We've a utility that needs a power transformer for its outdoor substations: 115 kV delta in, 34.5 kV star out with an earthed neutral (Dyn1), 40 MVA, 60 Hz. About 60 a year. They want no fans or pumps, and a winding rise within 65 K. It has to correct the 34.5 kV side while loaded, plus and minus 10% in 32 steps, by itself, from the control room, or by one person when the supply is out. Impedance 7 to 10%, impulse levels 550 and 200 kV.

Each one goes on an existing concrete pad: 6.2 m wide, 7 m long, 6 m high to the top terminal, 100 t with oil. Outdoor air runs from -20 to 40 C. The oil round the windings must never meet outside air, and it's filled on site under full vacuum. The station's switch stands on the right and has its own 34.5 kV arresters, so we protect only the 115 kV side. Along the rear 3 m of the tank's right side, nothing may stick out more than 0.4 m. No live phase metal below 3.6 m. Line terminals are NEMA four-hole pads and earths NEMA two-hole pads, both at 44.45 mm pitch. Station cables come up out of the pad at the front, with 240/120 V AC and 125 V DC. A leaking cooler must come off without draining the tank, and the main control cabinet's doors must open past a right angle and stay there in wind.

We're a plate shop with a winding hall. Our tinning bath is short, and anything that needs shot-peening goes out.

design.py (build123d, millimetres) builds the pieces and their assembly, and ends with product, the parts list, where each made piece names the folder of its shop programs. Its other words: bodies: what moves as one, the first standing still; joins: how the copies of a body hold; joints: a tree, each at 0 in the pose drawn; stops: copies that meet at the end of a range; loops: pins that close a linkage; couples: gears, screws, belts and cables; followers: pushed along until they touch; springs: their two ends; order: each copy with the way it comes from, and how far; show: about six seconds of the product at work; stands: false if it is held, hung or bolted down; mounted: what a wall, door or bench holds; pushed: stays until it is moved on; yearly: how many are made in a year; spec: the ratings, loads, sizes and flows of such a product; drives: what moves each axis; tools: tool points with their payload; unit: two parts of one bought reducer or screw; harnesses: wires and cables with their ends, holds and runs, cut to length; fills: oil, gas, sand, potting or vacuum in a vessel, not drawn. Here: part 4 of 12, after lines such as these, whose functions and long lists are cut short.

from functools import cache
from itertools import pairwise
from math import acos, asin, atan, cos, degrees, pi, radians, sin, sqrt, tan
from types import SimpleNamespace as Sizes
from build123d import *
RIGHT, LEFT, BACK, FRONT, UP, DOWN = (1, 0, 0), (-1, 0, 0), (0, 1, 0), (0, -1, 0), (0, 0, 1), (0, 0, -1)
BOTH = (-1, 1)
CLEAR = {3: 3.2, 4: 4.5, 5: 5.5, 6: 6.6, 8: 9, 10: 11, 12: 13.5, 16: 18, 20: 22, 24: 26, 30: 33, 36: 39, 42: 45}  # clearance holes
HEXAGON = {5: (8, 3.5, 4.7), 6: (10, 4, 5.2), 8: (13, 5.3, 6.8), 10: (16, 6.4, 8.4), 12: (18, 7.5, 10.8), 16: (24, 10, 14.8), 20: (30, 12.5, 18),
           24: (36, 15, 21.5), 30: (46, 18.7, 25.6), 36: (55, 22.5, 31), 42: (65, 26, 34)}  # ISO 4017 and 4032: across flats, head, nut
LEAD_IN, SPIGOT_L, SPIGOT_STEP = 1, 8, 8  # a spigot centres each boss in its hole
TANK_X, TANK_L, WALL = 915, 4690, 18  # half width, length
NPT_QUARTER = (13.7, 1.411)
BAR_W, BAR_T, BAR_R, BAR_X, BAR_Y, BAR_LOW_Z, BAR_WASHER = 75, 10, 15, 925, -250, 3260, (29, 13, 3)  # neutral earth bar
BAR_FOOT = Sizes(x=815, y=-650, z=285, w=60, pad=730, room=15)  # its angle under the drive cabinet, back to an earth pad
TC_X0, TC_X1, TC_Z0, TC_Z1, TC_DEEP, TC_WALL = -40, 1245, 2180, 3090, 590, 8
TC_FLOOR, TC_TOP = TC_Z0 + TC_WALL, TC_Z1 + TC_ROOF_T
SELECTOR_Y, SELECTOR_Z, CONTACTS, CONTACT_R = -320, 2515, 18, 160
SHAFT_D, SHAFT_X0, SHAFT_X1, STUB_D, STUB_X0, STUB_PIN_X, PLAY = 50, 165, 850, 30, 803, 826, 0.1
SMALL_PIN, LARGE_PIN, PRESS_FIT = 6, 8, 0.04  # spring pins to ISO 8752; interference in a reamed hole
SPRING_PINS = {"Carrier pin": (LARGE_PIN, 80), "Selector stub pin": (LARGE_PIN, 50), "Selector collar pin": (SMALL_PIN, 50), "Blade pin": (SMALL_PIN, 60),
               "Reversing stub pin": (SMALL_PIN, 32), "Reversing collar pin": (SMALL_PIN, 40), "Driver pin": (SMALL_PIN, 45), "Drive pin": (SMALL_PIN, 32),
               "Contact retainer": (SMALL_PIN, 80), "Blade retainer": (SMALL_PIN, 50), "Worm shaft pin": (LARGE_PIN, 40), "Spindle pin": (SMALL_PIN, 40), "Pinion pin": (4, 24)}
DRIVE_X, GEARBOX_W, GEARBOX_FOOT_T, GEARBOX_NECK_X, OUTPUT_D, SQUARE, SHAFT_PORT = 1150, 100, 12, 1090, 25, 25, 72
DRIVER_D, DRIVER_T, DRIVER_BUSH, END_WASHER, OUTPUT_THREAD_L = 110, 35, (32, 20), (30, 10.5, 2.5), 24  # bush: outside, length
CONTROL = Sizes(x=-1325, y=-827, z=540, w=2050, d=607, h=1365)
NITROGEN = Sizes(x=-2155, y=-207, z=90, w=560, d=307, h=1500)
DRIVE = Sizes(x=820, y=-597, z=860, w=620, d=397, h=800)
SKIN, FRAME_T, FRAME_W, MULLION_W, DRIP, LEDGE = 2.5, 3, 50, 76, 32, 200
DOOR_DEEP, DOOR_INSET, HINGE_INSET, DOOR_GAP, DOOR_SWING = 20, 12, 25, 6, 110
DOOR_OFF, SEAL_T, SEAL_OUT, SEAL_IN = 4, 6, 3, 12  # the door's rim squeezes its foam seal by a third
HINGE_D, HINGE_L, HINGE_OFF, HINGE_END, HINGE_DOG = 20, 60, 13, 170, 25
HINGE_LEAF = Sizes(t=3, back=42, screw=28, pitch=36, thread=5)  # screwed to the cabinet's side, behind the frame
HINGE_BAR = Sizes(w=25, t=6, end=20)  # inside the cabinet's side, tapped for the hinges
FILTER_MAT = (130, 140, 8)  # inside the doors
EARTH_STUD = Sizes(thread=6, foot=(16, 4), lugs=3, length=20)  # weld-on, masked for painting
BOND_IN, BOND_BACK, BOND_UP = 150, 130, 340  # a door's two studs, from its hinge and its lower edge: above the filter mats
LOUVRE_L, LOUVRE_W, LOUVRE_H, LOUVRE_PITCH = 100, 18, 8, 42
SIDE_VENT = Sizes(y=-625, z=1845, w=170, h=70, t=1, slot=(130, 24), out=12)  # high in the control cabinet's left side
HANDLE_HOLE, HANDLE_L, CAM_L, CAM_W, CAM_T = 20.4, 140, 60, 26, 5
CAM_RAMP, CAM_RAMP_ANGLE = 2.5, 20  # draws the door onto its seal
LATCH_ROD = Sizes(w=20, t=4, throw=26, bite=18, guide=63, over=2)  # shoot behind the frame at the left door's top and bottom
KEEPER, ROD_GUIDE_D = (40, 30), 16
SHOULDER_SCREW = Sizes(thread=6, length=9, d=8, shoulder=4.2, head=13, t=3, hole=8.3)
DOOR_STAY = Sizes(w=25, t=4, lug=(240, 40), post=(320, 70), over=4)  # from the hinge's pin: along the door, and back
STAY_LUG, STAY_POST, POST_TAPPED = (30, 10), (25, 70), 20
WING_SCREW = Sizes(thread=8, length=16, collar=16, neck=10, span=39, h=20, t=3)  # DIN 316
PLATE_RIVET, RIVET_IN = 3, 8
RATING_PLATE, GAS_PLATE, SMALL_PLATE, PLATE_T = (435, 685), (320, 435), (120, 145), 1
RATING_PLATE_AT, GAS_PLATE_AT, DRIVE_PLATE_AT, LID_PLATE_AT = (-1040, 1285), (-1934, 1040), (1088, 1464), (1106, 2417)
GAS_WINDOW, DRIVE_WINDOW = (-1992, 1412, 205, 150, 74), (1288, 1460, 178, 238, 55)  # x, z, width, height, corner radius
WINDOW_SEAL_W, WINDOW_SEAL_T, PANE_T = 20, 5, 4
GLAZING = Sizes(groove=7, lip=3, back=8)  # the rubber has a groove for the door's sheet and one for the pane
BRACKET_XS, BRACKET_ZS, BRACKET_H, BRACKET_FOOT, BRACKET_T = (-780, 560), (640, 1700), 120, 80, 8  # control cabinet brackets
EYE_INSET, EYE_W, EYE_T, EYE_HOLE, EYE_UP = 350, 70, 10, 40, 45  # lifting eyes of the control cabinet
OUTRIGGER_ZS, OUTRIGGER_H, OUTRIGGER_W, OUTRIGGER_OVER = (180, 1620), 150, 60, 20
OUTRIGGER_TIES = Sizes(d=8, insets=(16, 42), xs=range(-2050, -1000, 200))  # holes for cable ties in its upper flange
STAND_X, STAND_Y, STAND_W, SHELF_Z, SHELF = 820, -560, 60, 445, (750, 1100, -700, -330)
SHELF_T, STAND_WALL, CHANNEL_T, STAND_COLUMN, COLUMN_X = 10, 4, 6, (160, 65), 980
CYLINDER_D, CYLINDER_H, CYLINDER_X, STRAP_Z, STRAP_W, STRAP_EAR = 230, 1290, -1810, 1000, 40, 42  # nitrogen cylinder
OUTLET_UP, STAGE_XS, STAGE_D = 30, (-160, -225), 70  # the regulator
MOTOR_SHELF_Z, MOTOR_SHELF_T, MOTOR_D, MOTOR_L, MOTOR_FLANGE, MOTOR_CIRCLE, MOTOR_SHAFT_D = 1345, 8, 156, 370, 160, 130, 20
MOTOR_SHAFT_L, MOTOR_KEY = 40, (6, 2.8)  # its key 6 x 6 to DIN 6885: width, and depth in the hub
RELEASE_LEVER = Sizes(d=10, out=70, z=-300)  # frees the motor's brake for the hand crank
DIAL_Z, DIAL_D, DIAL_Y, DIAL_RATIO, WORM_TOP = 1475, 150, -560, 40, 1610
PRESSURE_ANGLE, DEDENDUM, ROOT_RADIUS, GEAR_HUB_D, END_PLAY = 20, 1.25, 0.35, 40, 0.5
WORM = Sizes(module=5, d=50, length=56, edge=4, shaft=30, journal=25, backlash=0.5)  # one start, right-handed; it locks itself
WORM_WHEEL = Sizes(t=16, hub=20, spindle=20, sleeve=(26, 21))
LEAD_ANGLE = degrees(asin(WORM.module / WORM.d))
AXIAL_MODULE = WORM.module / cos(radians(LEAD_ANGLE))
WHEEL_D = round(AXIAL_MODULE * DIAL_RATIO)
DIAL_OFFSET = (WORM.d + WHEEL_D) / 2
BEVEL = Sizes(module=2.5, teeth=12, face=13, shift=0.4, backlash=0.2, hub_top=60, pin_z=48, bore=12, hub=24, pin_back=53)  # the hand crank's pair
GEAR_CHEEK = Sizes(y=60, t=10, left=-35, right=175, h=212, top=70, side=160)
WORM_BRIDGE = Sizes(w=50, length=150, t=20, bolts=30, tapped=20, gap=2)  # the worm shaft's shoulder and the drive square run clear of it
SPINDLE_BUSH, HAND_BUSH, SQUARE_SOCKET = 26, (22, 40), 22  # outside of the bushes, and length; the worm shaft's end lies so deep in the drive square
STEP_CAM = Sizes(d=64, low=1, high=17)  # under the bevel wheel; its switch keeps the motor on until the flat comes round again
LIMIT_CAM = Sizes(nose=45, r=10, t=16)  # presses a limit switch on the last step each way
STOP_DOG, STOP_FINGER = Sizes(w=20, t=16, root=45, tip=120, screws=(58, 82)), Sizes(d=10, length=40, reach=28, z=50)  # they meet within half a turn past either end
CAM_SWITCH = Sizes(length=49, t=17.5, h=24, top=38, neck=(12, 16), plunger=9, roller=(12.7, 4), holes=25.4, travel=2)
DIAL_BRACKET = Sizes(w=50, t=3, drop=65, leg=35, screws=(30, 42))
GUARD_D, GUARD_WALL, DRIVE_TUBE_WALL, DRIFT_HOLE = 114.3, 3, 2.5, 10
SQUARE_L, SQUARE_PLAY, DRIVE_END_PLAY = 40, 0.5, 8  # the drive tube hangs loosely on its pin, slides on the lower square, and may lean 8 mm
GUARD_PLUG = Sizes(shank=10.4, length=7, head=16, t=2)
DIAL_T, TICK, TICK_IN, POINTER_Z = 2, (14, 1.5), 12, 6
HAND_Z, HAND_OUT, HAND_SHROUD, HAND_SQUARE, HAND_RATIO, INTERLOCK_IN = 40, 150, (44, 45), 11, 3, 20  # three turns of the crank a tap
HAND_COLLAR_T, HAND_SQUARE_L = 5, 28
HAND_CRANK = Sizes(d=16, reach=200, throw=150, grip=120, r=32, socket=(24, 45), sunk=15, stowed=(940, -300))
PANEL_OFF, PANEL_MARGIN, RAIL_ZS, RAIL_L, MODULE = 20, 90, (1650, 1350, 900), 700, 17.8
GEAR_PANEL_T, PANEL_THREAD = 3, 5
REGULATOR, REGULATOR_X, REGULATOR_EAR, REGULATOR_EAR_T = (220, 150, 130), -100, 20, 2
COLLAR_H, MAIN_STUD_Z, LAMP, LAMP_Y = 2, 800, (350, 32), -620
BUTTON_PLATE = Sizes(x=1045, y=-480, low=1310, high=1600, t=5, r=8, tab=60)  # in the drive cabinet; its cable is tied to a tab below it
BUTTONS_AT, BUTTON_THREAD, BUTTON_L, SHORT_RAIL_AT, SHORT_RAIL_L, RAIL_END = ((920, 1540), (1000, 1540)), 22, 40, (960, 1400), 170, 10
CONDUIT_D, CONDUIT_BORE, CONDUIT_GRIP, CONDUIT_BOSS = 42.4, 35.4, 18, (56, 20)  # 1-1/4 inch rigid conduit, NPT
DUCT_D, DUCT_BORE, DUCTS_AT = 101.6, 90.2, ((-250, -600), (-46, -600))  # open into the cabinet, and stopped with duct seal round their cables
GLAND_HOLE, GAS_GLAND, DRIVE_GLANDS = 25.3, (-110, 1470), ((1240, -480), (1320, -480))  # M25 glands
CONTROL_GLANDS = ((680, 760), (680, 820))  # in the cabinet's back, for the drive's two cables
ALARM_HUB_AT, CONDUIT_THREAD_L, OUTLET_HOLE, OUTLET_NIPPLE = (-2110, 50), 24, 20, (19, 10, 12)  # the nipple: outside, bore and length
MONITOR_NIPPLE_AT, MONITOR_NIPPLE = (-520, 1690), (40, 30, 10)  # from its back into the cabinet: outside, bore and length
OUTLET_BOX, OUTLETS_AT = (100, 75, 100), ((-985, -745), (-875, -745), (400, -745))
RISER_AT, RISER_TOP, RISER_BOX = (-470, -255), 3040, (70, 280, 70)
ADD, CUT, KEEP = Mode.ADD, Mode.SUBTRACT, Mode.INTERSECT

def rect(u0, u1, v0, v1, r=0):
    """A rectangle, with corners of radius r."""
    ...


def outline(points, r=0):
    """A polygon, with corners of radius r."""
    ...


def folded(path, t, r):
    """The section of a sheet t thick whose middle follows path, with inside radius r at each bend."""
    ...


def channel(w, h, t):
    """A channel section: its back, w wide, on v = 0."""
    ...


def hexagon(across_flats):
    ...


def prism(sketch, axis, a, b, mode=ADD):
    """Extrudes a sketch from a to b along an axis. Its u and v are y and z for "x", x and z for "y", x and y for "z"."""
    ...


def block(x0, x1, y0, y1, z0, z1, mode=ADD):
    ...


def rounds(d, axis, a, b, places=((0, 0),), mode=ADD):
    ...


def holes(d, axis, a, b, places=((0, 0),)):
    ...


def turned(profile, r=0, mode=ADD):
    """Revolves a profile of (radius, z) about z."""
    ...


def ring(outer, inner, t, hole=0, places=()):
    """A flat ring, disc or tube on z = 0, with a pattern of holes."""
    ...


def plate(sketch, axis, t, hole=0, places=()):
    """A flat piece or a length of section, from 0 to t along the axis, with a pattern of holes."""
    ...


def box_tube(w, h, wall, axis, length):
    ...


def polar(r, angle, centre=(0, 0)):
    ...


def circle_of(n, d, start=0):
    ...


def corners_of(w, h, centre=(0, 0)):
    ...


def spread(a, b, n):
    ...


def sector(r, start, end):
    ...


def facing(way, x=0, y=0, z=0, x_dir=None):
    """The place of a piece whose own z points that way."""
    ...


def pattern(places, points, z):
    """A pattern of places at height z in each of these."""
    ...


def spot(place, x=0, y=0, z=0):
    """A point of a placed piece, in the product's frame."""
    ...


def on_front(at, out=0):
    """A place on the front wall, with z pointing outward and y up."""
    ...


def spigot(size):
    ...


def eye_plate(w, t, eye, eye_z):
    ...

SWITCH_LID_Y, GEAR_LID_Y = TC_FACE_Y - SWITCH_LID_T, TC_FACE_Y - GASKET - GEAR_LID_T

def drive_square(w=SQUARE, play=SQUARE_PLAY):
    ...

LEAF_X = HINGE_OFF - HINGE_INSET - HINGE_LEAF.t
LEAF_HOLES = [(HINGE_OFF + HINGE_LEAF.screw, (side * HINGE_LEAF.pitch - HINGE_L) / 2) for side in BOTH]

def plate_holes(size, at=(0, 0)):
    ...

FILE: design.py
def door(cabinet, x0, x1, hinged, **more):
    """A door from x0 to x1, hinged at its left (-1) or right (1) edge."""
    d = Sizes(cabinet=cabinet, x=x0, y=cabinet.y - DOOR_OFF - DOOR_DEEP, z=cabinet.z + DOOR_INSET, w=x1 - x0, h=cabinet.h - 2 * DOOR_INSET, hinged=hinged,
              **{"handle": None, "window": None, "louvres": (), "rivets": (), **more})
    d.pivot = ((x1 if hinged > 0 else x0) + hinged * HINGE_OFF, cabinet.y - HINGE_OFF)
    d.hinges = [Pos(*d.pivot, z) * Rot(0, 90 + 90 * hinged, 0) for z in (d.z + HINGE_END, d.z + d.h - HINGE_END)]
    d.screws = [hinge * facing(LEFT, LEAF_X, *at) for hinge in d.hinges for at in LEAF_HOLES]
    d.bar = Pos(cabinet.x + cabinet.w / 2 + hinged * (cabinet.w / 2 - SKIN), cabinet.y + HINGE_LEAF.screw, d.z + d.h / 2) * Rot(0, 90 + 90 * hinged, 0)
    d.studs = [facing(BACK, d.pivot[0] - hinged * BOND_IN, d.y + SKIN, d.z + BOND_UP), facing((-hinged, 0, 0), spot(d.bar)[0], cabinet.y + BOND_BACK, d.z + BOND_UP)]
    return d


def corner(c, x=0, y=0, z=0):
    return Pos(c.x + x, c.y + y, c.z + z)


MULLION_X = CONTROL.x + CONTROL.w / 2
LEFT_DOOR = door(CONTROL, CONTROL.x + HINGE_INSET, MULLION_X - DOOR_GAP / 2, -1, handle=(-378, 1205), louvres=[(-1158, z) for z in (770, 1735)],
                 rivets=plate_holes(RATING_PLATE, RATING_PLATE_AT))
RIGHT_DOOR = door(CONTROL, MULLION_X + DOOR_GAP / 2, CONTROL.x + CONTROL.w - HINGE_INSET, 1, louvres=[(2 * MULLION_X - x, z) for x, z in LEFT_DOOR.louvres])
NITROGEN_DOOR = door(NITROGEN, NITROGEN.x + HINGE_INSET, NITROGEN.x + NITROGEN.w - 5, -1, handle=(-1680, 840), window=GAS_WINDOW, louvres=[(-1947, 330), (-1768, 1370)],
                     rivets=plate_holes(GAS_PLATE, GAS_PLATE_AT))
DRIVE_DOOR = door(DRIVE, DRIVE.x + 5, DRIVE.x + DRIVE.w - HINGE_INSET, 1, handle=(900, 1260), window=DRIVE_WINDOW, rivets=plate_holes(SMALL_PLATE, DRIVE_PLATE_AT))
DOORS = (LEFT_DOOR, NITROGEN_DOOR, DRIVE_DOOR, RIGHT_DOOR)
HANDLES = [on_front(d.handle, -d.y) for d in DOORS[:3]]
CAM_Z = -DOOR_DEEP - DOOR_OFF - FRAME_T
VENT, VENT_HOLES = facing(LEFT, CONTROL.x, SIDE_VENT.y, SIDE_VENT.z), plate_holes((SIDE_VENT.w, SIDE_VENT.h))
LID_PLATE_HOLES = plate_holes(SMALL_PLATE, LID_PLATE_AT)
RIVETS = [on_front(at, PLATE_T - d.y) for d in DOORS for at in d.rivets] + pattern([VENT], VENT_HOLES, SIDE_VENT.t)
# The upper and the lower latch rod: from its pivot on the cam, x runs along it and z into the cabinet
RODS = [HANDLES[0] * Rot(0, 0, angle) * facing(DOWN, LATCH_ROD.throw, z=CAM_Z - CAM_T) for angle in (90, -90)]
ROD_LS = [abs(z - LEFT_DOOR.handle[1]) - FRAME_W + LATCH_ROD.bite - LATCH_ROD.throw for z in (CONTROL.z + CONTROL.h, CONTROL.z)]
ROD_GUIDES = [place * Pos(length - LATCH_ROD.guide, 0, 0) for place, length in zip(RODS, ROD_LS)]
STAY_LUGS, STAY_POSTS = ([facing(DOWN, d.pivot[0] - d.hinged * u, d.pivot[1] + v, CONTROL.z + CONTROL.h - STAY_POST[1]) for d in (LEFT_DOOR, RIGHT_DOOR)]
                         for u, v in (DOOR_STAY.lug, DOOR_STAY.post))
STAYS = [Plane(lug.position, post.position - lug.position, DOWN).location for lug, post in zip(STAY_LUGS, STAY_POSTS)]


def cabinet_shell(c):
    t = SKIN / 2
    with BuildPart() as p:
        prism(folded([(t, FRAME_T), (t, c.d - t), (c.w - t, c.d - t), (c.w - t, FRAME_T)], SKIN, SKIN), "z", 0, c.h)
        for d in (d for d in DOORS if d.cabinet is c):
            x = (c.w - SKIN) * (d.hinged > 0)
            holes(CLEAR[HINGE_LEAF.thread], "x", x, x + SKIN, [(y - c.y, z - c.z) for _, y, z in map(spot, d.screws)])
    return p.part


def hinge_bar(d):
    """z = 0 is the middle of the door's height; x = 0 lies on the wall."""
    half, middle = d.h / 2 - HINGE_BAR.end, d.z + d.h / 2
    return plate(rect(-HINGE_BAR.w / 2, HINGE_BAR.w / 2, -half, half), "x", HINGE_BAR.t, HINGE_LEAF.thread, [(0, d.hinged * (middle - z)) for _, _, z in map(spot, d.screws)])


def cabinet_openings(c, grow=0):
    spans = [(FRAME_W, (c.w - MULLION_W) / 2), ((c.w + MULLION_W) / 2, c.w - FRAME_W)] if c is CONTROL else [(FRAME_W, c.w - FRAME_W)]
    return [rect(a - grow, b + grow, FRAME_W - grow, c.h - FRAME_W + grow, 8) for a, b in spans]


def cabinet_frame(c):
    with BuildPart() as p:
        block(0, c.w, 0, FRAME_T, 0, c.h)
        for opening in cabinet_openings(c):
            prism(opening, "y", 0, FRAME_T, CUT)
    return p.part


def door_seal(*doors):
    """A foam frame under the rim of a door, or of a pair."""
    first, last = doors[0], doors[-1]
    w, h = last.x + last.w - first.x, first.h
    with BuildPart() as p:
        prism(rect(-SEAL_OUT, w + SEAL_OUT, -SEAL_OUT, h + SEAL_OUT, SEAL_OUT), "y", -SEAL_T, 0)
        prism(rect(SEAL_IN, w - SEAL_IN, SEAL_IN, h - SEAL_IN, SEAL_OUT), "y", -SEAL_T, 0, CUT)
    return p.part


def cabinet_roof(c, hole, places):
    return plate(rect(-5, c.w + 5, -DRIP, c.d, 4), "z", FRAME_T, hole, [(x - c.x, y - c.y) for x, y in places])


def cabinet_floor(c, hole, places, lip=0, ledge=0):
    return plate(rect(-lip, c.w + lip, -lip, c.d + ledge, 4), "z", FRAME_T, hole, [(x - c.x, y - c.y) for x, y in places])


def window_outline(window, grow):
    _, _, w, h, r = window
    return rect(-w / 2 - grow, w / 2 + grow, -h / 2 - grow, h / 2 + grow, r + grow)


def door_pan(d):
    # The four corner notches are welded shut after folding
    t, bend = SKIN / 2, 2 * SKIN
    with BuildPart() as p:
        prism(folded([(t, DOOR_DEEP), (t, t), (d.w - t, t), (d.w - t, DOOR_DEEP)], SKIN, SKIN), "z", bend, d.h - bend)
        prism(folded([(DOOR_DEEP, t), (t, t), (t, d.h - t), (DOOR_DEEP, d.h - t)], SKIN, SKIN), "x", bend, d.w - bend)
        for y, mode in ((0, ADD), (SKIN, CUT)) if d.louvres else ():
            with Locations(*[Pos(x - d.x, y, z - d.z + k * LOUVRE_PITCH) * Rot(0, 0, 180) for x, z in d.louvres for k in (-1, 0, 1)]):
                Wedge(LOUVRE_L, LOUVRE_H, LOUVRE_W, LOUVRE_H, 0, LOUVRE_L - LOUVRE_H, 0, align=(Align.CENTER, Align.MIN, Align.CENTER), mode=mode)
        if d.handle:
            holes(HANDLE_HOLE, "y", 0, SKIN, [(d.handle[0] - d.x, d.handle[1] - d.z)])
        if d.window:
            prism(Pos(d.window[0] - d.x, d.window[1] - d.z) * window_outline(d.window, -GLAZING.groove), "y", 0, SKIN, CUT)
        if d.rivets:
            holes(CLEAR[PLATE_RIVET], "y", 0, SKIN, [(x - d.x, z - d.z) for x, z in d.rivets])
    return p.part


def window_seal(window):
    """Glazing rubber; z = 0 is the door's face."""
    g, pane = GLAZING, GLAZING.groove - WINDOW_SEAL_W
    with BuildPart() as p:
        for grow, low, high in ((0, 0, WINDOW_SEAL_T), (-g.groove, -SKIN, 0), (g.lip - g.groove, -g.back, -SKIN)):
            prism(window_outline(window, grow), "z", low, high)
        for grow, low, high in ((-WINDOW_SEAL_W, 0, WINDOW_SEAL_T), (pane, -PANE_T, 0), (pane - g.lip, -g.back, -PANE_T)):
            prism(window_outline(window, grow), "z", low, high, CUT)
    return p.part


def name_plate(w, h):
    return plate(rect(-w / 2, w / 2, -h / 2, h / 2, 4), "z", PLATE_T, CLEAR[PLATE_RIVET], plate_holes((w, h)))


def vent_slot(r=0):
    w, h = SIDE_VENT.slot
    return rect(-w / 2, w / 2, -h / 2, h / 2, r)


def make_side_vent():
    """Its hood opens along its own y, which points down."""
    v, (w, h) = SIDE_VENT, SIDE_VENT.slot
    with BuildPart() as p:
        prism(rect(-v.w / 2, v.w / 2, -v.h / 2, v.h / 2, 5), "z", 0, v.t)
        prism(outline([(-h / 2 - 2 * v.t, 0), (h / 2, 0), (h / 2, v.out + v.t), (-h / 2 - 2 * v.t, v.t)]), "x", -w / 2 - v.t, w / 2 + v.t)
        prism(outline([(-h / 2, 0), (h / 2, 0), (h / 2, v.out), (-h / 2, v.t)]), "x", -w / 2, w / 2, CUT)
        holes(CLEAR[PLATE_RIVET], "z", 0, v.t, VENT_HOLES)
    return p.part


def make_control_shell():
    with BuildPart() as p:
        add(cabinet_shell(CONTROL))
        holes(spigot(CONDUIT_BOSS), "x", 0, SKIN, [(y - CONTROL.y, z - CONTROL.z) for y, z in SIDE_ENTRIES])
        prism(Pos(SIDE_VENT.y - CONTROL.y, SIDE_VENT.z - CONTROL.z) * vent_slot(SKIN), "x", 0, SKIN, CUT)
        holes(CLEAR[PLATE_RIVET], "x", 0, SKIN, [(SIDE_VENT.y - CONTROL.y + u, SIDE_VENT.z - CONTROL.z + v) for u, v in VENT_HOLES])
        holes(GLAND_HOLE, "y", CONTROL.d - SKIN, CONTROL.d, [(x - CONTROL.x, z - CONTROL.z) for x, z in CONTROL_GLANDS])
        holes(MONITOR_NIPPLE[0] + 1, "x", 0, SKIN, [(MONITOR_NIPPLE_AT[0] - CONTROL.y, MONITOR_NIPPLE_AT[1] - CONTROL.z)])
    return p.part


def make_nitrogen_shell():
    with BuildPart() as p:
        add(cabinet_shell(NITROGEN))
        holes(CLEAR[8], "y", NITROGEN.d - SKIN, NITROGEN.d, [(x - NITROGEN.x, STRAP_Z - NITROGEN.z) for x in STRAP_XS])
        holes(GLAND_HOLE, "x", 0, SKIN, [(GAS_GLAND[0] - NITROGEN.y, GAS_GLAND[1] - NITROGEN.z)])
    return p.part


def make_drive_shell():
    with BuildPart() as p:
        add(cabinet_shell(DRIVE))
        holes(CLEAR[8], "y", DRIVE.d - SKIN, DRIVE.d, [(DRIVE_X + x - DRIVE.x, MOTOR_SHELF_Z + z - DRIVE.z) for x, z in SHELF_BOLTS])
    return p.part


@cache
def make_control_hinge_bar():
    return hinge_bar(LEFT_DOOR)


def make_nitrogen_hinge_bar():
    return hinge_bar(NITROGEN_DOOR)


def make_drive_hinge_bar():
    return hinge_bar(DRIVE_DOOR)


def make_control_frame():
    return cabinet_frame(CONTROL)


def make_nitrogen_frame():
    return cabinet_frame(NITROGEN)


def make_drive_frame():
    return cabinet_frame(DRIVE)


def make_control_roof():
    return cabinet_roof(CONTROL, CONDUIT_BORE, [RISER_AT])


def make_nitrogen_roof():
    return cabinet_roof(NITROGEN, spigot(CONDUIT_BOSS), [ALARM_HUB_AT])


def make_drive_roof():
    return cabinet_roof(DRIVE, SHAFT_PORT, [(DRIVE_X, SELECTOR_Y)])


def make_control_floor():
    with BuildPart() as p:
        add(cabinet_floor(CONTROL, DUCT_BORE, DUCTS_AT, 15, LEDGE))
        holes(OUTLET_HOLE, "z", 0, FRAME_T, [(x - CONTROL.x, y - CONTROL.y) for x, y in OUTLETS_AT])
    return p.part


def make_nitrogen_floor():
    return cabinet_floor(NITROGEN, 12, [(NITROGEN.x + 60, NITROGEN.y + 60)])


def make_drive_floor():
    return cabinet_floor(DRIVE, GLAND_HOLE, DRIVE_GLANDS)


def make_control_door_seal():
    return door_seal(LEFT_DOOR, RIGHT_DOOR)


def make_nitrogen_door_seal():
    return door_seal(NITROGEN_DOOR)


def make_drive_door_seal():
    return door_seal(DRIVE_DOOR)


def make_left_door():
    return door_pan(LEFT_DOOR)


def make_right_door():
    return door_pan(RIGHT_DOOR)


def make_nitrogen_door():
    return door_pan(NITROGEN_DOOR)


def make_drive_door():
    return door_pan(DRIVE_DOOR)


def make_astragal():
    """Lies behind the left door's edge, so that one latch shuts both doors."""
    return plate(rect(-15, 15, 20, RIGHT_DOOR.h - 20), "y", SKIN)


def make_gas_window_seal():
    return window_seal(GAS_WINDOW)


def make_drive_window_seal():
    return window_seal(DRIVE_WINDOW)


def make_gas_window_pane():
    return plate(window_outline(GAS_WINDOW, GLAZING.groove - WINDOW_SEAL_W), "z", PANE_T)


def make_drive_window_pane():
    return plate(window_outline(DRIVE_WINDOW, GLAZING.groove - WINDOW_SEAL_W), "z", PANE_T)


def make_rating_plate():
    return name_plate(*RATING_PLATE)


def make_gas_system_plate():
    return name_plate(*GAS_PLATE)


@cache
def make_changer_plate():
    return name_plate(*SMALL_PLATE)


@cache
def make_hinge_pin_half():
    with BuildPart() as p:
        rounds(HINGE_D, "z", 0, HINGE_DOG)
        prism(sector(HINGE_D, 50, 170), "z", 0, HINGE_DOG, KEEP)  # the dog that stops the door
        rounds(HINGE_D, "z", -HINGE_L, 0)
        block(LEAF_X, 5, HINGE_OFF - 2 * HINGE_LEAF.t, HINGE_OFF, -HINGE_L, 0)
        block(LEAF_X, LEAF_X + HINGE_LEAF.t, HINGE_OFF, HINGE_OFF + HINGE_LEAF.back, -HINGE_L, 0)
        holes(HINGE_LEAF.thread + 0.5, "x", LEAF_X, 0, LEAF_HOLES)
        rounds(8, "z", 0, HINGE_L + 1)
        rounds(16, "z", HINGE_L + PLAY, HINGE_L + 4)
    return p.part


@cache
def make_hinge_socket_half():
    with BuildPart() as p:
        rounds(HINGE_D, "z", 0, HINGE_L)
        block(0, HINGE_OFF, -5, 7, HINGE_DOG + 1, HINGE_L)
        holes(8 + PLAY, "z", 0, HINGE_L)
        prism(sector(HINGE_D, 50, 170 + DOOR_SWING), "z", 0, HINGE_DOG + 0.2, CUT)
    return p.part


@cache
def make_filter_mat():
    w, h, t = FILTER_MAT
    return plate(rect(-w / 2, w / 2, -h / 2, h / 2, t), "z", t)


@cache
def make_earth_stud():
    """The lugs lie on its foot, under a nut and a lock nut."""
    s, (d, t), nut = EARTH_STUD, EARTH_STUD.foot, HEXAGON[EARTH_STUD.thread]
    with BuildPart() as p:
        rounds(d, "z", 0, t)
        rounds(s.thread, "z", 0, s.length)
        prism(hexagon(nut[0]), "z", t + s.lugs, t + s.lugs + 2 * nut[2])
    return p.part


@cache
def make_handle_housing():
    with BuildPart() as p:
        prism(rect(-17, 17, -25, 50, 12), "z", 0, 8)
        block(-2, 2, 30, 48, 8, 32)
        holes(9, "x", -2, 2, [(39, 22)])  # padlock eye
        rounds(20, "z", -18, 0)
        holes(12.1, "z", -18, 8)
        prism(sector(15, 160, 315), "z", 1.5, 8, CUT)  # the quarter turn
    return p.part


@cache
def make_door_handle():
    with BuildPart() as p:
        rounds(28, "z", 8, 45)
        prism(rect(-10, 10, -HANDLE_L, 0, 8), "z", 31, 45)
        rounds(12, "z", CAM_Z, 8)
        prism(sector(13.5, 250, 315), "z", 1.7, 8)
        block(-4, 4, -4, 4, CAM_Z - CAM_T + 0.3, CAM_Z)
        holes(6, "z", CAM_Z - CAM_T, CAM_Z + 12)
    return p.part


def latch_cam(ears):
    """ears: for the latch rods, so far from the spindle."""
    edge, run, half = CAM_W / 2, CAM_RAMP / tan(radians(CAM_RAMP_ANGLE)), LATCH_ROD.w / 2
    with BuildPart() as p:
        prism(rect(-14, CAM_L, -edge, edge, 4), "z", -CAM_T, 0)
        for side in BOTH:
            prism(outline([(side * edge, -CAM_RAMP), (side * edge, 0), (side * (edge - run), 0)]), "x", LATCH_ROD.w if ears else -14, CAM_L, CUT)
        if ears:
            prism(rect(-half, half, -ears - half, ears + half, 4), "z", -CAM_T, 0)
            holes(SHOULDER_SCREW.thread, "z", -CAM_T, 0, [(0, side * ears) for side in BOTH])
        block(-4.05, 4.05, -4.05, 4.05, -CAM_T, 0, CUT)
    return p.part


@cache
def make_latch_cam():
    return latch_cam(0)


def make_rod_cam():
    return latch_cam(LATCH_ROD.throw)


def slot(start, end, w):
    with BuildSketch() as s:
        SlotCenterPoint(((start + end) / 2, 0), (end, 0), w)
    return s.sketch


def latch_rod(length):
    """Its tip is bevelled, and draws the door onto its seal."""
    r, hole = LATCH_ROD, SHOULDER_SCREW.hole
    with BuildPart() as p:
        add(plate(rect(-r.w / 2, length, -r.w / 2, r.w / 2, 4), "z", r.t, hole, [(0, 0)]))
        prism(slot(length - r.guide - r.over, length - r.guide + r.throw + r.over, hole), "z", 0, r.t, CUT)
        prism(outline([(length, 0), (length, CAM_RAMP), (length - CAM_RAMP / tan(radians(CAM_RAMP_ANGLE)), 0)]), "y", -r.w, r.w, CUT)
    return p.part


def make_upper_latch_rod():
    return latch_rod(ROD_LS[0])


def make_lower_latch_rod():
    return latch_rod(ROD_LS[1])


def tapped_post(d, length, thread_d):
    """Welded on by its foot; z = 0 is its free end."""
    with BuildPart() as p:
        rounds(d, "z", -length, 0)
        holes(thread_d, "z", -POST_TAPPED, 0)
    return p.part


@cache
def make_rod_guide():
    return tapped_post(ROD_GUIDE_D, CAM_T - CAM_Z - SKIN, SHOULDER_SCREW.thread)


@cache
def make_rod_keeper():
    w, h = KEEPER
    return plate(rect(0, h, -w / 2, w / 2, 2), "z", CAM_T)


@cache
def make_door_stay():
    """Slides on its post as the door opens; the wing screw clamps it against the wind."""
    s = DOOR_STAY
    shut, wide = [(Vector(s.lug).rotate(Axis.Z, -angle) - Vector(s.post)).length for angle in (0, DOOR_SWING)]
    with BuildPart() as p:
        add(plate(slot(0, round(wide) + 2 * s.over, s.w), "z", s.t, SHOULDER_SCREW.hole, [(0, 0)]))
        prism(slot(round(shut) - s.over, round(wide) + s.over, SHOULDER_SCREW.hole), "z", 0, s.t, CUT)
    return p.part


@cache
def make_stay_lug():
    (w, t), reach = STAY_LUG, DOOR_STAY.lug[1] - HINGE_OFF + DOOR_OFF + DOOR_DEEP - SKIN
    return plate(rect(-w / 2, w / 2, -w / 2, reach, 2), "z", t, SHOULDER_SCREW.thread, [(0, 0)])


@cache
def make_stay_post():
    return tapped_post(*STAY_POST, WING_SCREW.thread)


@cache
def make_cabinet_bracket():
    near, far = BRACKET_T / 2, -CONTROL.y - CONTROL.d - BRACKET_T / 2
    with BuildPart() as p:
        prism(folded([(BRACKET_FOOT, near), (near, near), (near, far), (BRACKET_FOOT, far)], BRACKET_T, 1.5 * BRACKET_T), "x", -BRACKET_H / 2, BRACKET_H / 2)
    return p.part


@cache
def make_cabinet_eye():
    return eye_plate(EYE_W, EYE_T, EYE_HOLE, EYE_UP)


@cache
def make_outrigger():
    ties, start = OUTRIGGER_TIES, NITROGEN.x - OUTRIGGER_OVER
    with BuildPart() as p:
        prism(channel(OUTRIGGER_H, OUTRIGGER_W, CHANNEL_T), "x", 0, -TANK_X - start)
        holes(ties.d, "y", -OUTRIGGER_H / 2, 0, [(x - start, OUTRIGGER_W - inset) for x in ties.xs for inset in ties.insets])
    return p.part


def make_stand_arm():
    return box_tube(STAND_W, STAND_W, STAND_WALL, "y", STAND_W / 2 - STAND_Y)


def make_stand_shelf():
    """The earth bar passes through its notch."""
    f = BAR_FOOT
    with BuildPart() as p:
        prism(rect(*SHELF, 10), "z", 0, SHELF_T)
        prism(rect(f.x - f.room, f.x + BAR_T + f.room, f.y - 2 * f.w, f.y + f.w / 2 + f.room, 10), "z", 0, SHELF_T, CUT)
    return p.part


def make_stand_column():
    return plate(channel(*STAND_COLUMN, CHANNEL_T), "z", DRIVE.z - FRAME_T - SHELF_Z - SHELF_T)


def make_drive_stay():
    return box_tube(STAND_W, STAND_W, STAND_WALL, "y", -DRIVE.y - DRIVE.d)


# ---------------------------------------------------------------- nitrogen system
NITROGEN_BACK_Y = NITROGEN.y + NITROGEN.d
CYLINDER_Y = NITROGEN_BACK_Y - SKIN - CYLINDER_D / 2
STRAP_XS = [CYLINDER_X + side * (CYLINDER_D / 2 + 28) for side in BOTH]
GAS_REGULATOR = Pos(CYLINDER_X, CYLINDER_Y, NITROGEN.z + CYLINDER_H + OUTLET_UP)


def make_nitrogen_cylinder():
    r = CYLINDER_D / 2
    with BuildPart() as p:
        rounds(CYLINDER_D, "z", 0, CYLINDER_H - 20)
        fillet(p.edges().sort_by(Axis.Z)[-1], r - 20)
        rounds(36, "z", 0, CYLINDER_H + 65)
        rounds(60, "z", CYLINDER_H + 65, CYLINDER_H + 80)
        holes(24, "x", -20, 0, [(0, CYLINDER_H + OUTLET_UP)])
    return p.part


def make_gas_regulator():
    with BuildPart() as p:
        rounds(24, "x", -130, -2)
        rounds(STAGE_D, "y", -25, 35, [(x, 0) for x in STAGE_XS])
        rounds(62, "y", -55, -25, [(x, 15) for x in STAGE_XS])
        holes(NPT_QUARTER[0], "z", -STAGE_D / 2, 15 - STAGE_D / 2, [(STAGE_XS[1], 0)])
    return p.part


def make_tank_pressure_gauge():
    with BuildPart() as p:
        rounds(NPT_QUARTER[0], "z", -60, 12)
        prism(hexagon(27), "z", -40, -10)
        rounds(22, "x", 0, 55, [(0, -25)])  # bleeder
        rounds(100, "y", -25, 15, [(0, -105)])
        holes(92, "y", -25, -22, [(0, -105)])
    return p.part


def make_cylinder_strap():
    x, y, t = CYLINDER_D / 2 + SKIN / 2, -CYLINDER_D - SKIN / 2, -SKIN / 2
    with BuildPart() as p:
        prism(folded([(-x - STRAP_EAR, t), (-x, t), (-x, y), (x, y), (x, t), (x + STRAP_EAR, t)], SKIN, 2 * SKIN), "z", -STRAP_W / 2, STRAP_W / 2)
        holes(CLEAR[8], "y", -SKIN, 0, [(u - CYLINDER_X, 0) for u in STRAP_XS])
    return p.part


# ---------------------------------------------------------------- motor drive
SHELF_BOLTS = corners_of(240, 70, (50, -95))
MOTOR_HOLES = circle_of(4, MOTOR_CIRCLE, 45)
MOTOR_SHELF = Pos(DRIVE_X, SELECTOR_Y, MOTOR_SHELF_Z)
DRIVE_BACK_Y = DRIVE.y + DRIVE.d
DIAL = on_front((DRIVE_X + DIAL_OFFSET, DIAL_Z), -DIAL_Y)
DRIVE_TUBE_Z, DRIVE_PIN_Z = WORM_TOP + DRIVE_END_PLAY, TC_FLOOR - 25
HAND_SHAFT = MOTOR_SHELF * facing(FRONT, z=HAND_Z)
INTERLOCK = MOTOR_SHELF * facing(LEFT, -HAND_SHROUD[0] / 2, INTERLOCK_IN - HAND_OUT, HAND_Z)
STOWED_CRANK = Pos(*HAND_CRANK.stowed, DRIVE.z) * Rot(0, 0, -90)
TAP_TURNS, TAP_ANGLE = (-17, 16), 360 / DIAL_RATIO  # the shaft's turns from neutral to each end; the worm wheel's angle for one
TICK_ANGLES = [90 + k * TAP_ANGLE for k in range(TAP_TURNS[0], TAP_TURNS[1] + 1)]
WHEEL_Z, WORM_LEAD = DIAL_Z - MOTOR_SHELF_Z, pi * AXIAL_MODULE
CHEEK_OUT, WORM_FOOT, SQUARE_Z = GEAR_CHEEK.y + GEAR_CHEEK.t, MOTOR_SHAFT_L - MOTOR_SHELF_T, GEAR_CHEEK.h + WORM_BRIDGE.t + WORM_BRIDGE.gap
WHEEL = MOTOR_SHELF * facing(FRONT, DIAL_OFFSET, z=WHEEL_Z)
DOG_ANGLE = -sum(TAP_TURNS) / 2 * TAP_ANGLE
DOG_HOLES = [polar(r, DOG_ANGLE) for r in STOP_DOG.screws]
FINGER_ZS = [WHEEL_Z + side * STOP_FINGER.z for side in BOTH]
WORM_PIN_ZS = (BEVEL.pin_z, SQUARE_Z + SQUARE_SOCKET / 2)
SPINDLE_PIN_ZS = (-(WORM_WHEEL.t + WORM_WHEEL.hub) / 2, CHEEK_OUT + END_PLAY + LIMIT_CAM.t / 2)
WORM_BRIDGE_HOLES = corners_of(WORM_BRIDGE.bolts, GEAR_CHEEK.y + CHEEK_OUT)
SOCKET_SCREWS = pattern([WHEEL], DOG_HOLES, WORM_WHEEL.t / 2 + STOP_DOG.t) + pattern([MOTOR_SHELF], WORM_BRIDGE_HOLES, GEAR_CHEEK.h + WORM_BRIDGE.t)
DIAL_HOLES = [(side * DIAL_BRACKET.screws[0] / 2, -DIAL_BRACKET.screws[1]) for side in BOTH]
PLATE_SCREWS = pattern([DIAL], DIAL_HOLES, DIAL_T) + [on_front(at, PLATE_T - GEAR_LID_Y) for at in LID_PLATE_HOLES]
# The step switch on the shelf, then the two limit switches on the front cheek: z points from the tip of the roller to the cam, y away from the plate
SWITCHES = [MOTOR_SHELF * facing(RIGHT, CAM_SWITCH.travel - STEP_CAM.d / 2, z=CAM_SWITCH.t / 2),
            *[WHEEL * Rot(0, 0, 180 + turns * TAP_ANGLE) * facing(RIGHT, CAM_SWITCH.travel - LIMIT_CAM.nose - LIMIT_CAM.r, z=CHEEK_OUT + CAM_SWITCH.t / 2) for turns in TAP_TURNS]]
SWITCH_HOLES = [(side * CAM_SWITCH.holes / 2, -CAM_SWITCH.top - CAM_SWITCH.h / 2) for side in BOTH]
SWITCH_SCREWS = [place * facing(BACK, u, CAM_SWITCH.t / 2, v) for place in SWITCHES for u, v in SWITCH_HOLES]
SWITCH_THREADS = [spot(MOTOR_SHELF.inverse() * place) for place in SWITCH_SCREWS]


def make_motor_shelf():
    t, back = MOTOR_SHELF_T, DRIVE_BACK_Y - SKIN - SELECTOR_Y
    with BuildPart() as p:
        prism(folded([(-95, -t / 2), (back - t / 2, -t / 2), (back - t / 2, -155)], t, 1.5 * t), "x", -100, 200)
        holes(60, "z", -t, 0)
        holes(CLEAR[8], "z", -t, 0, MOTOR_HOLES)
        holes(4, "z", -t, 0, [(x, y) for x, y, _ in SWITCH_THREADS[:2]])
        holes(8, "y", back - t, back, SHELF_BOLTS)
    return p.part


def make_gear_motor():
    r = MOTOR_D / 2
    with BuildPart() as p:
        turned([(0, 0), (MOTOR_FLANGE / 2, 0), (MOTOR_FLANGE / 2, -15), (52, -15), (52, -35), (70, -45), (70, -120), (r - 10, -120), (r - 10, -270),
                (r, -270), (r, 15 - MOTOR_L), (r - 15, -MOTOR_L), (0, -MOTOR_L)])
        with BuildSketch(Plane.XY.offset(-270)):
            with PolarLocations(r - 7, 20):
                Rectangle(12, 4)
        extrude(amount=140)
        block(-45, 45, -r - 40, 0, -235, -145)
        rounds(RELEASE_LEVER.d, "y", -r - RELEASE_LEVER.out, 0, [(0, RELEASE_LEVER.z)])
        holes(MOTOR_SHAFT_D + PLAY, "z", -60, 0)
        holes(8, "z", -15, 0, MOTOR_HOLES)
    return p.part


def make_motor_shaft():
    with BuildPart() as p:
        rounds(MOTOR_SHAFT_D, "z", -59.9, MOTOR_SHAFT_L)
        block(-3, 3, 0, MOTOR_SHAFT_D / 2 + 2.5, 10, 38)  # key 6 x 6
    return p.part

@cache
def make_gear_cheek():
    """Both are drilled alike; the crank and the limit switches go on the front one."""
    c = GEAR_CHEEK
    with BuildPart() as p:
        prism(outline([(c.left, 0), (c.right, 0), (c.right, c.side), (c.top, c.h), (c.left, c.h)]), "y", 0, c.t)
        holes(SPINDLE_BUSH, "y", 0, c.t, [(DIAL_OFFSET, WHEEL_Z)])
        holes(spigot(HAND_SHROUD), "y", 0, c.t, [(0, HAND_Z)])
        holes(4, "y", 0, c.t, [(x, z) for x, _, z in SWITCH_THREADS[2:]])
        holes(6, "z", c.h - WORM_BRIDGE.tapped, c.h, [(x, c.t / 2) for x, _ in WORM_BRIDGE_HOLES[::2]])
    return p.part


def make_worm_bridge():
    b = WORM_BRIDGE
    with BuildPart() as p:
        add(plate(rect(-b.w / 2, b.w / 2, -b.length / 2, b.length / 2), "z", b.t, CLEAR[6], WORM_BRIDGE_HOLES))
        holes(DRIVER_BUSH[0], "z", 0, b.t)
    return p.part


def make_crank_boss():
    """Carries the hand shaft, and shrouds its square. z = 0 is the worm shaft's axis."""
    d, deep = HAND_SHROUD
    with BuildPart() as p:
        rounds(d, "z", CHEEK_OUT, HAND_OUT)
        rounds(spigot(HAND_SHROUD), "z", GEAR_CHEEK.y, CHEEK_OUT)
        holes(HAND_BUSH[0], "z", GEAR_CHEEK.y, HAND_OUT)
        holes(HAND_CRANK.socket[0] + 2, "z", HAND_OUT - deep, HAND_OUT)
        holes(12, "x", 0, d, [(0, HAND_OUT - INTERLOCK_IN)])
    return p.part


def worm_blank():
    """Its foot stands on the motor's shaft, and its shoulder lies under the bridge's bush."""
    w, top, shoulder = WORM, SQUARE_Z + SQUARE_SOCKET - 1, GEAR_CHEEK.h - WORM_BRIDGE.gap
    foot, shaft, tip, journal = (MOTOR_SHAFT_D - PRESS_FIT) / 2, w.shaft / 2, w.d / 2 + w.module, (w.journal - PLAY / 2) / 2
    low, high = WHEEL_Z - w.length / 2, WHEEL_Z + w.length / 2
    with BuildPart() as p:
        turned([(0, WORM_FOOT), (foot - LEAD_IN, WORM_FOOT), (foot, WORM_FOOT + LEAD_IN), (foot, BEVEL.hub_top), (shaft, BEVEL.hub_top), (shaft, low), (tip - w.edge, low),
                (tip, low + w.edge), (tip, high - w.edge), (tip - w.edge, high), (shaft, high), (shaft, shoulder), (journal, shoulder), (journal, top - LEAD_IN),
                (journal - LEAD_IN, top), (0, top)])
    return p.part


def worm_groove(r):
    """The width of the worm's groove at a radius."""
    return WORM_LEAD / 2 + (2 * r - WORM.d) * tan(radians(PRESSURE_ANGLE))


def make_worm_shaft():
    root, out = WORM.d / 2 - DEDENDUM * WORM.module, WORM.d / 2 + DEDENDUM * WORM.module
    with BuildPart() as turn:
        section = outline([(r, side * worm_groove(r) / 2) for r, side in ((root, -1), (out, -1), (out, 1), (root, 1))])
        sweep(Plane.XZ.location * section, Edge.make_helix(WORM_LEAD, WORM_LEAD, WORM.d / 2), is_frenet=True)
    with BuildPart() as p:
        add(worm_blank())
        for k in range(-3, 2):
            with Locations((0, 0, WHEEL_Z + (k + 0.5) * WORM_LEAD)):
                add(turn.part, mode=CUT)
        holes(STOP_FINGER.d, "x", -WORM.shaft, WORM.shaft, [(0, z) for z in FINGER_ZS])
        holes(LARGE_PIN, "x", -WORM.shaft, WORM.shaft, [(0, z) for z in WORM_PIN_ZS])
    return p.part


def make_drive_square():
    top = WORM_TOP - MOTOR_SHELF_Z - SQUARE_Z
    with BuildPart() as p:
        rounds(GEAR_HUB_D, "z", 0, top)
        prism(drive_square(), "z", top, top + SQUARE_L)
        holes(WORM.journal, "z", 0, SQUARE_SOCKET)
        holes(LARGE_PIN, "x", -GEAR_HUB_D, GEAR_HUB_D, [(0, SQUARE_SOCKET / 2)])
    return p.part


def tooth_gap(module, teeth, backlash, shift=0):
    """The gap between two involute teeth, on the x axis of their wheel."""
    pitch, pressure = module * teeth / 2, radians(PRESSURE_ANGLE)
    base, root, out = pitch * cos(pressure), pitch + (shift - DEDENDUM) * module, pitch + (shift + DEDENDUM) * module
    involute = lambda angle: tan(angle) - angle
    half = (module * (pi / 2 - 2 * shift * tan(pressure)) + backlash) / (2 * pitch) - involute(pressure)
    flank = lambda r, side: polar(r, side * degrees(half + involute(acos(min(base / r, 1)))))
    corner = ROOT_RADIUS * module
    foot, floor = root + corner, flank(root + corner, 1)[1] - corner
    with BuildSketch() as s:
        with BuildLine():
            for side in BOTH:
                Spline(*[flank(r, side) for r in spread(foot, out, 5)])
                RadiusArc((root, side * floor), flank(foot, side), side * corner)
            Line((root, -floor), (root, floor))
            ThreePointArc(flank(out, -1), (out, 0), flank(out, 1))
        make_face()
    return s.sketch


def worm_wheel_blank():
    w = WORM_WHEEL
    with BuildPart() as p:
        rounds(WHEEL_D + 2 * WORM.module, "z", -w.t / 2, w.t / 2)
        rounds(GEAR_HUB_D, "z", -w.t / 2 - w.hub, 0)
        holes(w.spindle, "z", -w.t - w.hub, w.t)
    return p.part


def make_worm_wheel():
    t, gap = WORM_WHEEL.t, tooth_gap(AXIAL_MODULE, DIAL_RATIO, WORM.backlash)
    twist = degrees(2 * tan(radians(LEAD_ANGLE)) / WHEEL_D)  # a millimetre
    with BuildPart() as cutter:
        loft([Pos(0, 0, z) * Rot(0, 0, z * twist) * gap for z in (-t, t)], ruled=True)
    with BuildPart() as p:
        add(worm_wheel_blank())
        with PolarLocations(0, DIAL_RATIO):
            add(cutter.part, mode=CUT)
        holes(6, "z", -t, t, DOG_HOLES)
        holes(SMALL_PIN, "y", -GEAR_HUB_D, GEAR_HUB_D, [(0, SPINDLE_PIN_ZS[0])])
    return p.part


def make_stop_dog():
    s = STOP_DOG
    return plate(rect(s.root, s.tip, -s.w / 2, s.w / 2), "z", s.t, CLEAR[6], [(r, 0) for r in s.screws])


def make_pointer_spindle():
    end = SELECTOR_Y - DIAL_Y + POINTER_Z
    with BuildPart() as p:
        rounds(WORM_WHEEL.spindle - PLAY / 2, "z", -CHEEK_OUT, end)
        holes(6, "z", end - POST_TAPPED, end)
        holes(SMALL_PIN, "y", -GEAR_HUB_D, GEAR_HUB_D, [(0, z) for z in SPINDLE_PIN_ZS])
    return p.part


def make_spindle_sleeve():
    return ring(*WORM_WHEEL.sleeve, GEAR_CHEEK.y - WORM_WHEEL.t / 2 - PLAY)


def make_limit_cam():
    c = LIMIT_CAM
    with BuildPart() as p:
        rounds(GEAR_HUB_D, "z", 0, c.t)
        prism(slot(0, c.nose, 2 * c.r), "z", 0, c.t)
        holes(WORM_WHEEL.spindle, "z", 0, c.t)
        holes(SMALL_PIN, "y", -GEAR_HUB_D, GEAR_HUB_D, [(0, c.t / 2)])
    return p.part


def bevel(teeth, mate, shift):
    """One of the bevel pair. Its apex is the origin, and it lies toward -z."""
    g = Sizes(teeth=teeth, shift=shift, cone=degrees(atan(teeth / mate)), length=BEVEL.module * sqrt(teeth ** 2 + mate ** 2) / 2)
    heel = lambda modules: polar(modules * BEVEL.module, g.cone, polar(g.length, g.cone - 90))
    toe = lambda modules: tuple(v * (1 - BEVEL.face / g.length) for v in heel(modules))
    g.rim = [heel(shift - 1.6), heel(shift + 1), toe(shift + 1), toe(shift - 1.6)]
    return g


BEVEL_WHEEL, BEVEL_PINION = bevel(HAND_RATIO * BEVEL.teeth, BEVEL.teeth, -BEVEL.shift), bevel(BEVEL.teeth, HAND_RATIO * BEVEL.teeth, BEVEL.shift)


def bevel_gap(g):
    """A gap of the spur wheel on the back cone, tapering toward the apex."""
    teeth = g.teeth / cos(radians(g.cone))
    with BuildPart() as p:
        loft([Rot(0, -g.cone, 0) * Pos(-k * BEVEL.module * teeth / 2, 0, -k * g.length) * tooth_gap(k * BEVEL.module, teeth, k * BEVEL.backlash, g.shift)
              for k in (1 - (BEVEL.face + 1) / g.length, 1 + 1 / g.length)], ruled=True)
    return p.part


def bevel_wheel_blank():
    rim, cam, hub, bore = BEVEL_WHEEL.rim, STEP_CAM.d / 2, GEAR_HUB_D / 2, MOTOR_SHAFT_D / 2
    low, back, top = STEP_CAM.low - HAND_Z, STEP_CAM.high - HAND_Z, BEVEL.hub_top - HAND_Z
    with BuildPart() as p:
        turned([(bore, low), (cam, low), (cam, back), (rim[0][0], back), *rim, (hub, rim[-1][1]), (hub, top), (bore, top)])
    return p.part


def make_bevel_wheel():
    """Its hub couples the motor to the worm shaft, and the flat on its boss is the step cam."""
    (key, deep), cam = MOTOR_KEY, STEP_CAM.d / 2
    with BuildPart() as p:
        add(bevel_wheel_blank())
        with PolarLocations(0, BEVEL_WHEEL.teeth):
            add(bevel_gap(BEVEL_WHEEL), mode=CUT)
        block(-cam, CAM_SWITCH.travel - cam, -cam, cam, -HAND_Z, STEP_CAM.high - HAND_Z, CUT)
        block(-key / 2, key / 2, 0, MOTOR_SHAFT_D / 2 + deep, -HAND_Z, HAND_Z, CUT)
        holes(LARGE_PIN, "x", -GEAR_HUB_D, GEAR_HUB_D, [(0, BEVEL.pin_z - HAND_Z)])
    return p.part


def bevel_pinion_blank():
    rim, hub, bore, back = BEVEL_PINION.rim, BEVEL.hub / 2, BEVEL.bore / 2, END_PLAY - GEAR_CHEEK.y
    with BuildPart() as p:
        turned([(bore, back), (hub, back), (hub, rim[0][1]), *rim[1:], (bore, rim[-1][1])])
    return p.part


def make_bevel_pinion():
    with BuildPart() as p:
        add(bevel_pinion_blank())
        with PolarLocations(0, BEVEL.teeth, 180 / BEVEL.teeth):
            add(bevel_gap(BEVEL_PINION), mode=CUT)
        holes(SPRING_PINS["Pinion pin"][0], "x", -BEVEL.hub, BEVEL.hub, [(0, -BEVEL.pin_back)])
    return p.part


def make_hand_shaft():
    """z = 0 is the worm shaft's axis."""
    end, collar = round(-BEVEL_PINION.rim[-1][1]), HAND_OUT - HAND_SHROUD[1] + END_PLAY
    with BuildPart() as p:
        rounds(BEVEL.bore - PRESS_FIT, "z", end, collar)
        chamfer(p.edges().sort_by(Axis.Z)[0], LEAD_IN)
        rounds(HAND_CRANK.d - PLAY / 2, "z", GEAR_CHEEK.y - END_PLAY, collar)
        rounds(HAND_CRANK.socket[0], "z", collar, collar + HAND_COLLAR_T)
        prism(drive_square(HAND_SQUARE), "z", collar, collar + HAND_COLLAR_T + HAND_SQUARE_L)
        holes(SPRING_PINS["Pinion pin"][0], "x", -BEVEL.hub, BEVEL.hub, [(0, BEVEL.pin_back)])
    return p.part


@cache
def make_cam_switch():
    s, (neck, length) = CAM_SWITCH, CAM_SWITCH.neck
    with BuildPart() as p:
        prism(rect(-s.length / 2, s.length / 2, -s.top - s.h, -s.top, 3), "y", -s.t / 2, s.t / 2)
        rounds(neck, "z", -s.top, length - s.top)
        holes(s.plunger + PLAY, "z", -s.top, 0)
        holes(CLEAR[4], "y", -s.t, s.t, SWITCH_HOLES)
    return p.part


@cache
def make_switch_plunger():
    s, (d, w) = CAM_SWITCH, CAM_SWITCH.roller
    with BuildPart() as p:
        rounds(s.plunger, "z", 2 * s.travel - s.top, -d / 2)
        rounds(d, "y", -w / 2, w / 2, [(0, -d / 2)])
    return p.part


def make_dial_bracket():
    """z = 0 is the back of the dial."""
    b = DIAL_BRACKET
    with BuildPart() as p:
        prism(folded([(b.leg - b.drop, -b.t / 2), (-b.drop, -b.t / 2), (-b.drop, DIAL_Y - SELECTOR_Y + CHEEK_OUT)], b.t, b.t), "x", -b.w / 2, b.w / 2)
        holes(3, "z", -b.t, 0, DIAL_HOLES)
    return p.part


def make_crank_interlock():
    """Senses the crank's socket in the shroud, and opens the contactors' circuit."""
    with BuildPart() as p:
        rounds(12, "z", -8, 35)
        prism(hexagon(17), "z", 0, 4)
        rounds(8, "z", 35, 45)
    return p.part


def make_hand_crank():
    c = HAND_CRANK
    with BuildPart() as p:
        with BuildLine(Plane.XZ):
            FilletPolyline((0, 0), (0, c.reach), (c.throw, c.reach), (c.throw, c.reach + c.grip), radius=c.r)
        with BuildSketch():
            Circle(c.d / 2)
        sweep()
    return p.part


def make_crank_socket():
    (d, length), half = HAND_CRANK.socket, HAND_SQUARE / 2 + PLAY
    with BuildPart() as p:
        rounds(d, "z", 0, length)
        block(-half, half, -half, half, 0, length, CUT)
        holes(HAND_CRANK.d, "z", length - HAND_CRANK.sunk, length)
    return p.part


def make_crank_peg():
    """The crank is kept on it."""
    half = HAND_SQUARE / 2
    return plate(rect(-half, half, -half, half), "z", HAND_CRANK.socket[1] - HAND_CRANK.sunk - 2)


def make_position_dial():
    with BuildPart() as p:
        add(ring(DIAL_D, WORM_WHEEL.spindle + 4, DIAL_T, CLEAR[3], DIAL_HOLES))
        with BuildSketch(Plane.XY.offset(DIAL_T)):
            with Locations(*[Rot(0, 0, angle) * Pos(DIAL_D / 2 - TICK_IN, 0) for angle in TICK_ANGLES]):
                Rectangle(*TICK)
        extrude(amount=-0.3, mode=CUT)
    return p.part


def make_position_pointer():
    return plate(outline([(-10, -18), (10, -18), (10, 8), (1.5, 58), (-1.5, 58), (-10, 8)], 1), "z", DIAL_T, CLEAR[6], [(0, 0)])


def make_drive_tube():
    w = SQUARE + 2 * DRIVE_TUBE_WALL
    with BuildPart() as p:
        add(box_tube(w, w, DRIVE_TUBE_WALL, "z", TC_FLOOR - DRIVE_TUBE_Z - 2))
        holes(CLEAR[SMALL_PIN], "y", -w, w, [(0, DRIVE_PIN_Z - DRIVE_TUBE_Z)])
    return p.part


def make_shaft_guard():
    foot = DRIVE.z + DRIVE.h + FRAME_T
    with BuildPart() as p:
        add(ring(GUARD_D, GUARD_D - 2 * GUARD_WALL, TC_Z0 - foot))
        holes(DRIFT_HOLE, "y", 0, GUARD_D, [(0, DRIVE_PIN_Z - foot)])  # to drive the upper pin
    return p.part


def make_guard_plug():
    with BuildPart() as p:
        rounds(GUARD_PLUG.shank, "z", -GUARD_PLUG.length, 0)
        chamfer(p.edges().sort_by(Axis.Z)[0], LEAD_IN)
        rounds(GUARD_PLUG.head, "z", 0, GUARD_PLUG.t)
    return p.part


# ---------------------------------------------------------------- control gear
PANEL_SIZE = (CONTROL.w / 2 - 2 * PANEL_MARGIN, CONTROL.h - 2 * PANEL_MARGIN)
PANEL_HOLES = corners_of(PANEL_SIZE[0] - 40, PANEL_SIZE[1] - 40)
PANEL_Y = CONTROL.y + CONTROL.d - SKIN - PANEL_OFF
PANEL_XS = [MULLION_X + side * CONTROL.w / 4 for side in BOTH]
GEAR_PANELS = [on_front((x, CONTROL.z + CONTROL.h / 2), -PANEL_Y) for x in PANEL_XS]
RAILS = [on_front((x, z), GEAR_PANEL_T - PANEL_Y) for x, zs in zip(PANEL_XS, (RAIL_ZS, RAIL_ZS[1:])) for z in zs]
REGULATOR_PLACE = on_front((PANEL_XS[1] + REGULATOR_X, RAIL_ZS[0]), GEAR_PANEL_T - PANEL_Y)
REGULATOR_HOLES = corners_of(REGULATOR[0] + REGULATOR_EAR, REGULATOR[1] - 2 * REGULATOR_EAR)
RAIL_SCREWS, SHORT_RAIL_SCREWS = ([(side * (length / 2 - RAIL_END), 0) for side in BOTH] for length in (RAIL_L, SHORT_RAIL_L))
SHORT_RAIL, *BUTTONS = [on_front(at, BUTTON_PLATE.t - BUTTON_PLATE.y) for at in (SHORT_RAIL_AT, *BUTTONS_AT)]
MAIN_STUD = facing(FRONT, MULLION_X, CONTROL.y + CONTROL.d - SKIN, MAIN_STUD_Z)
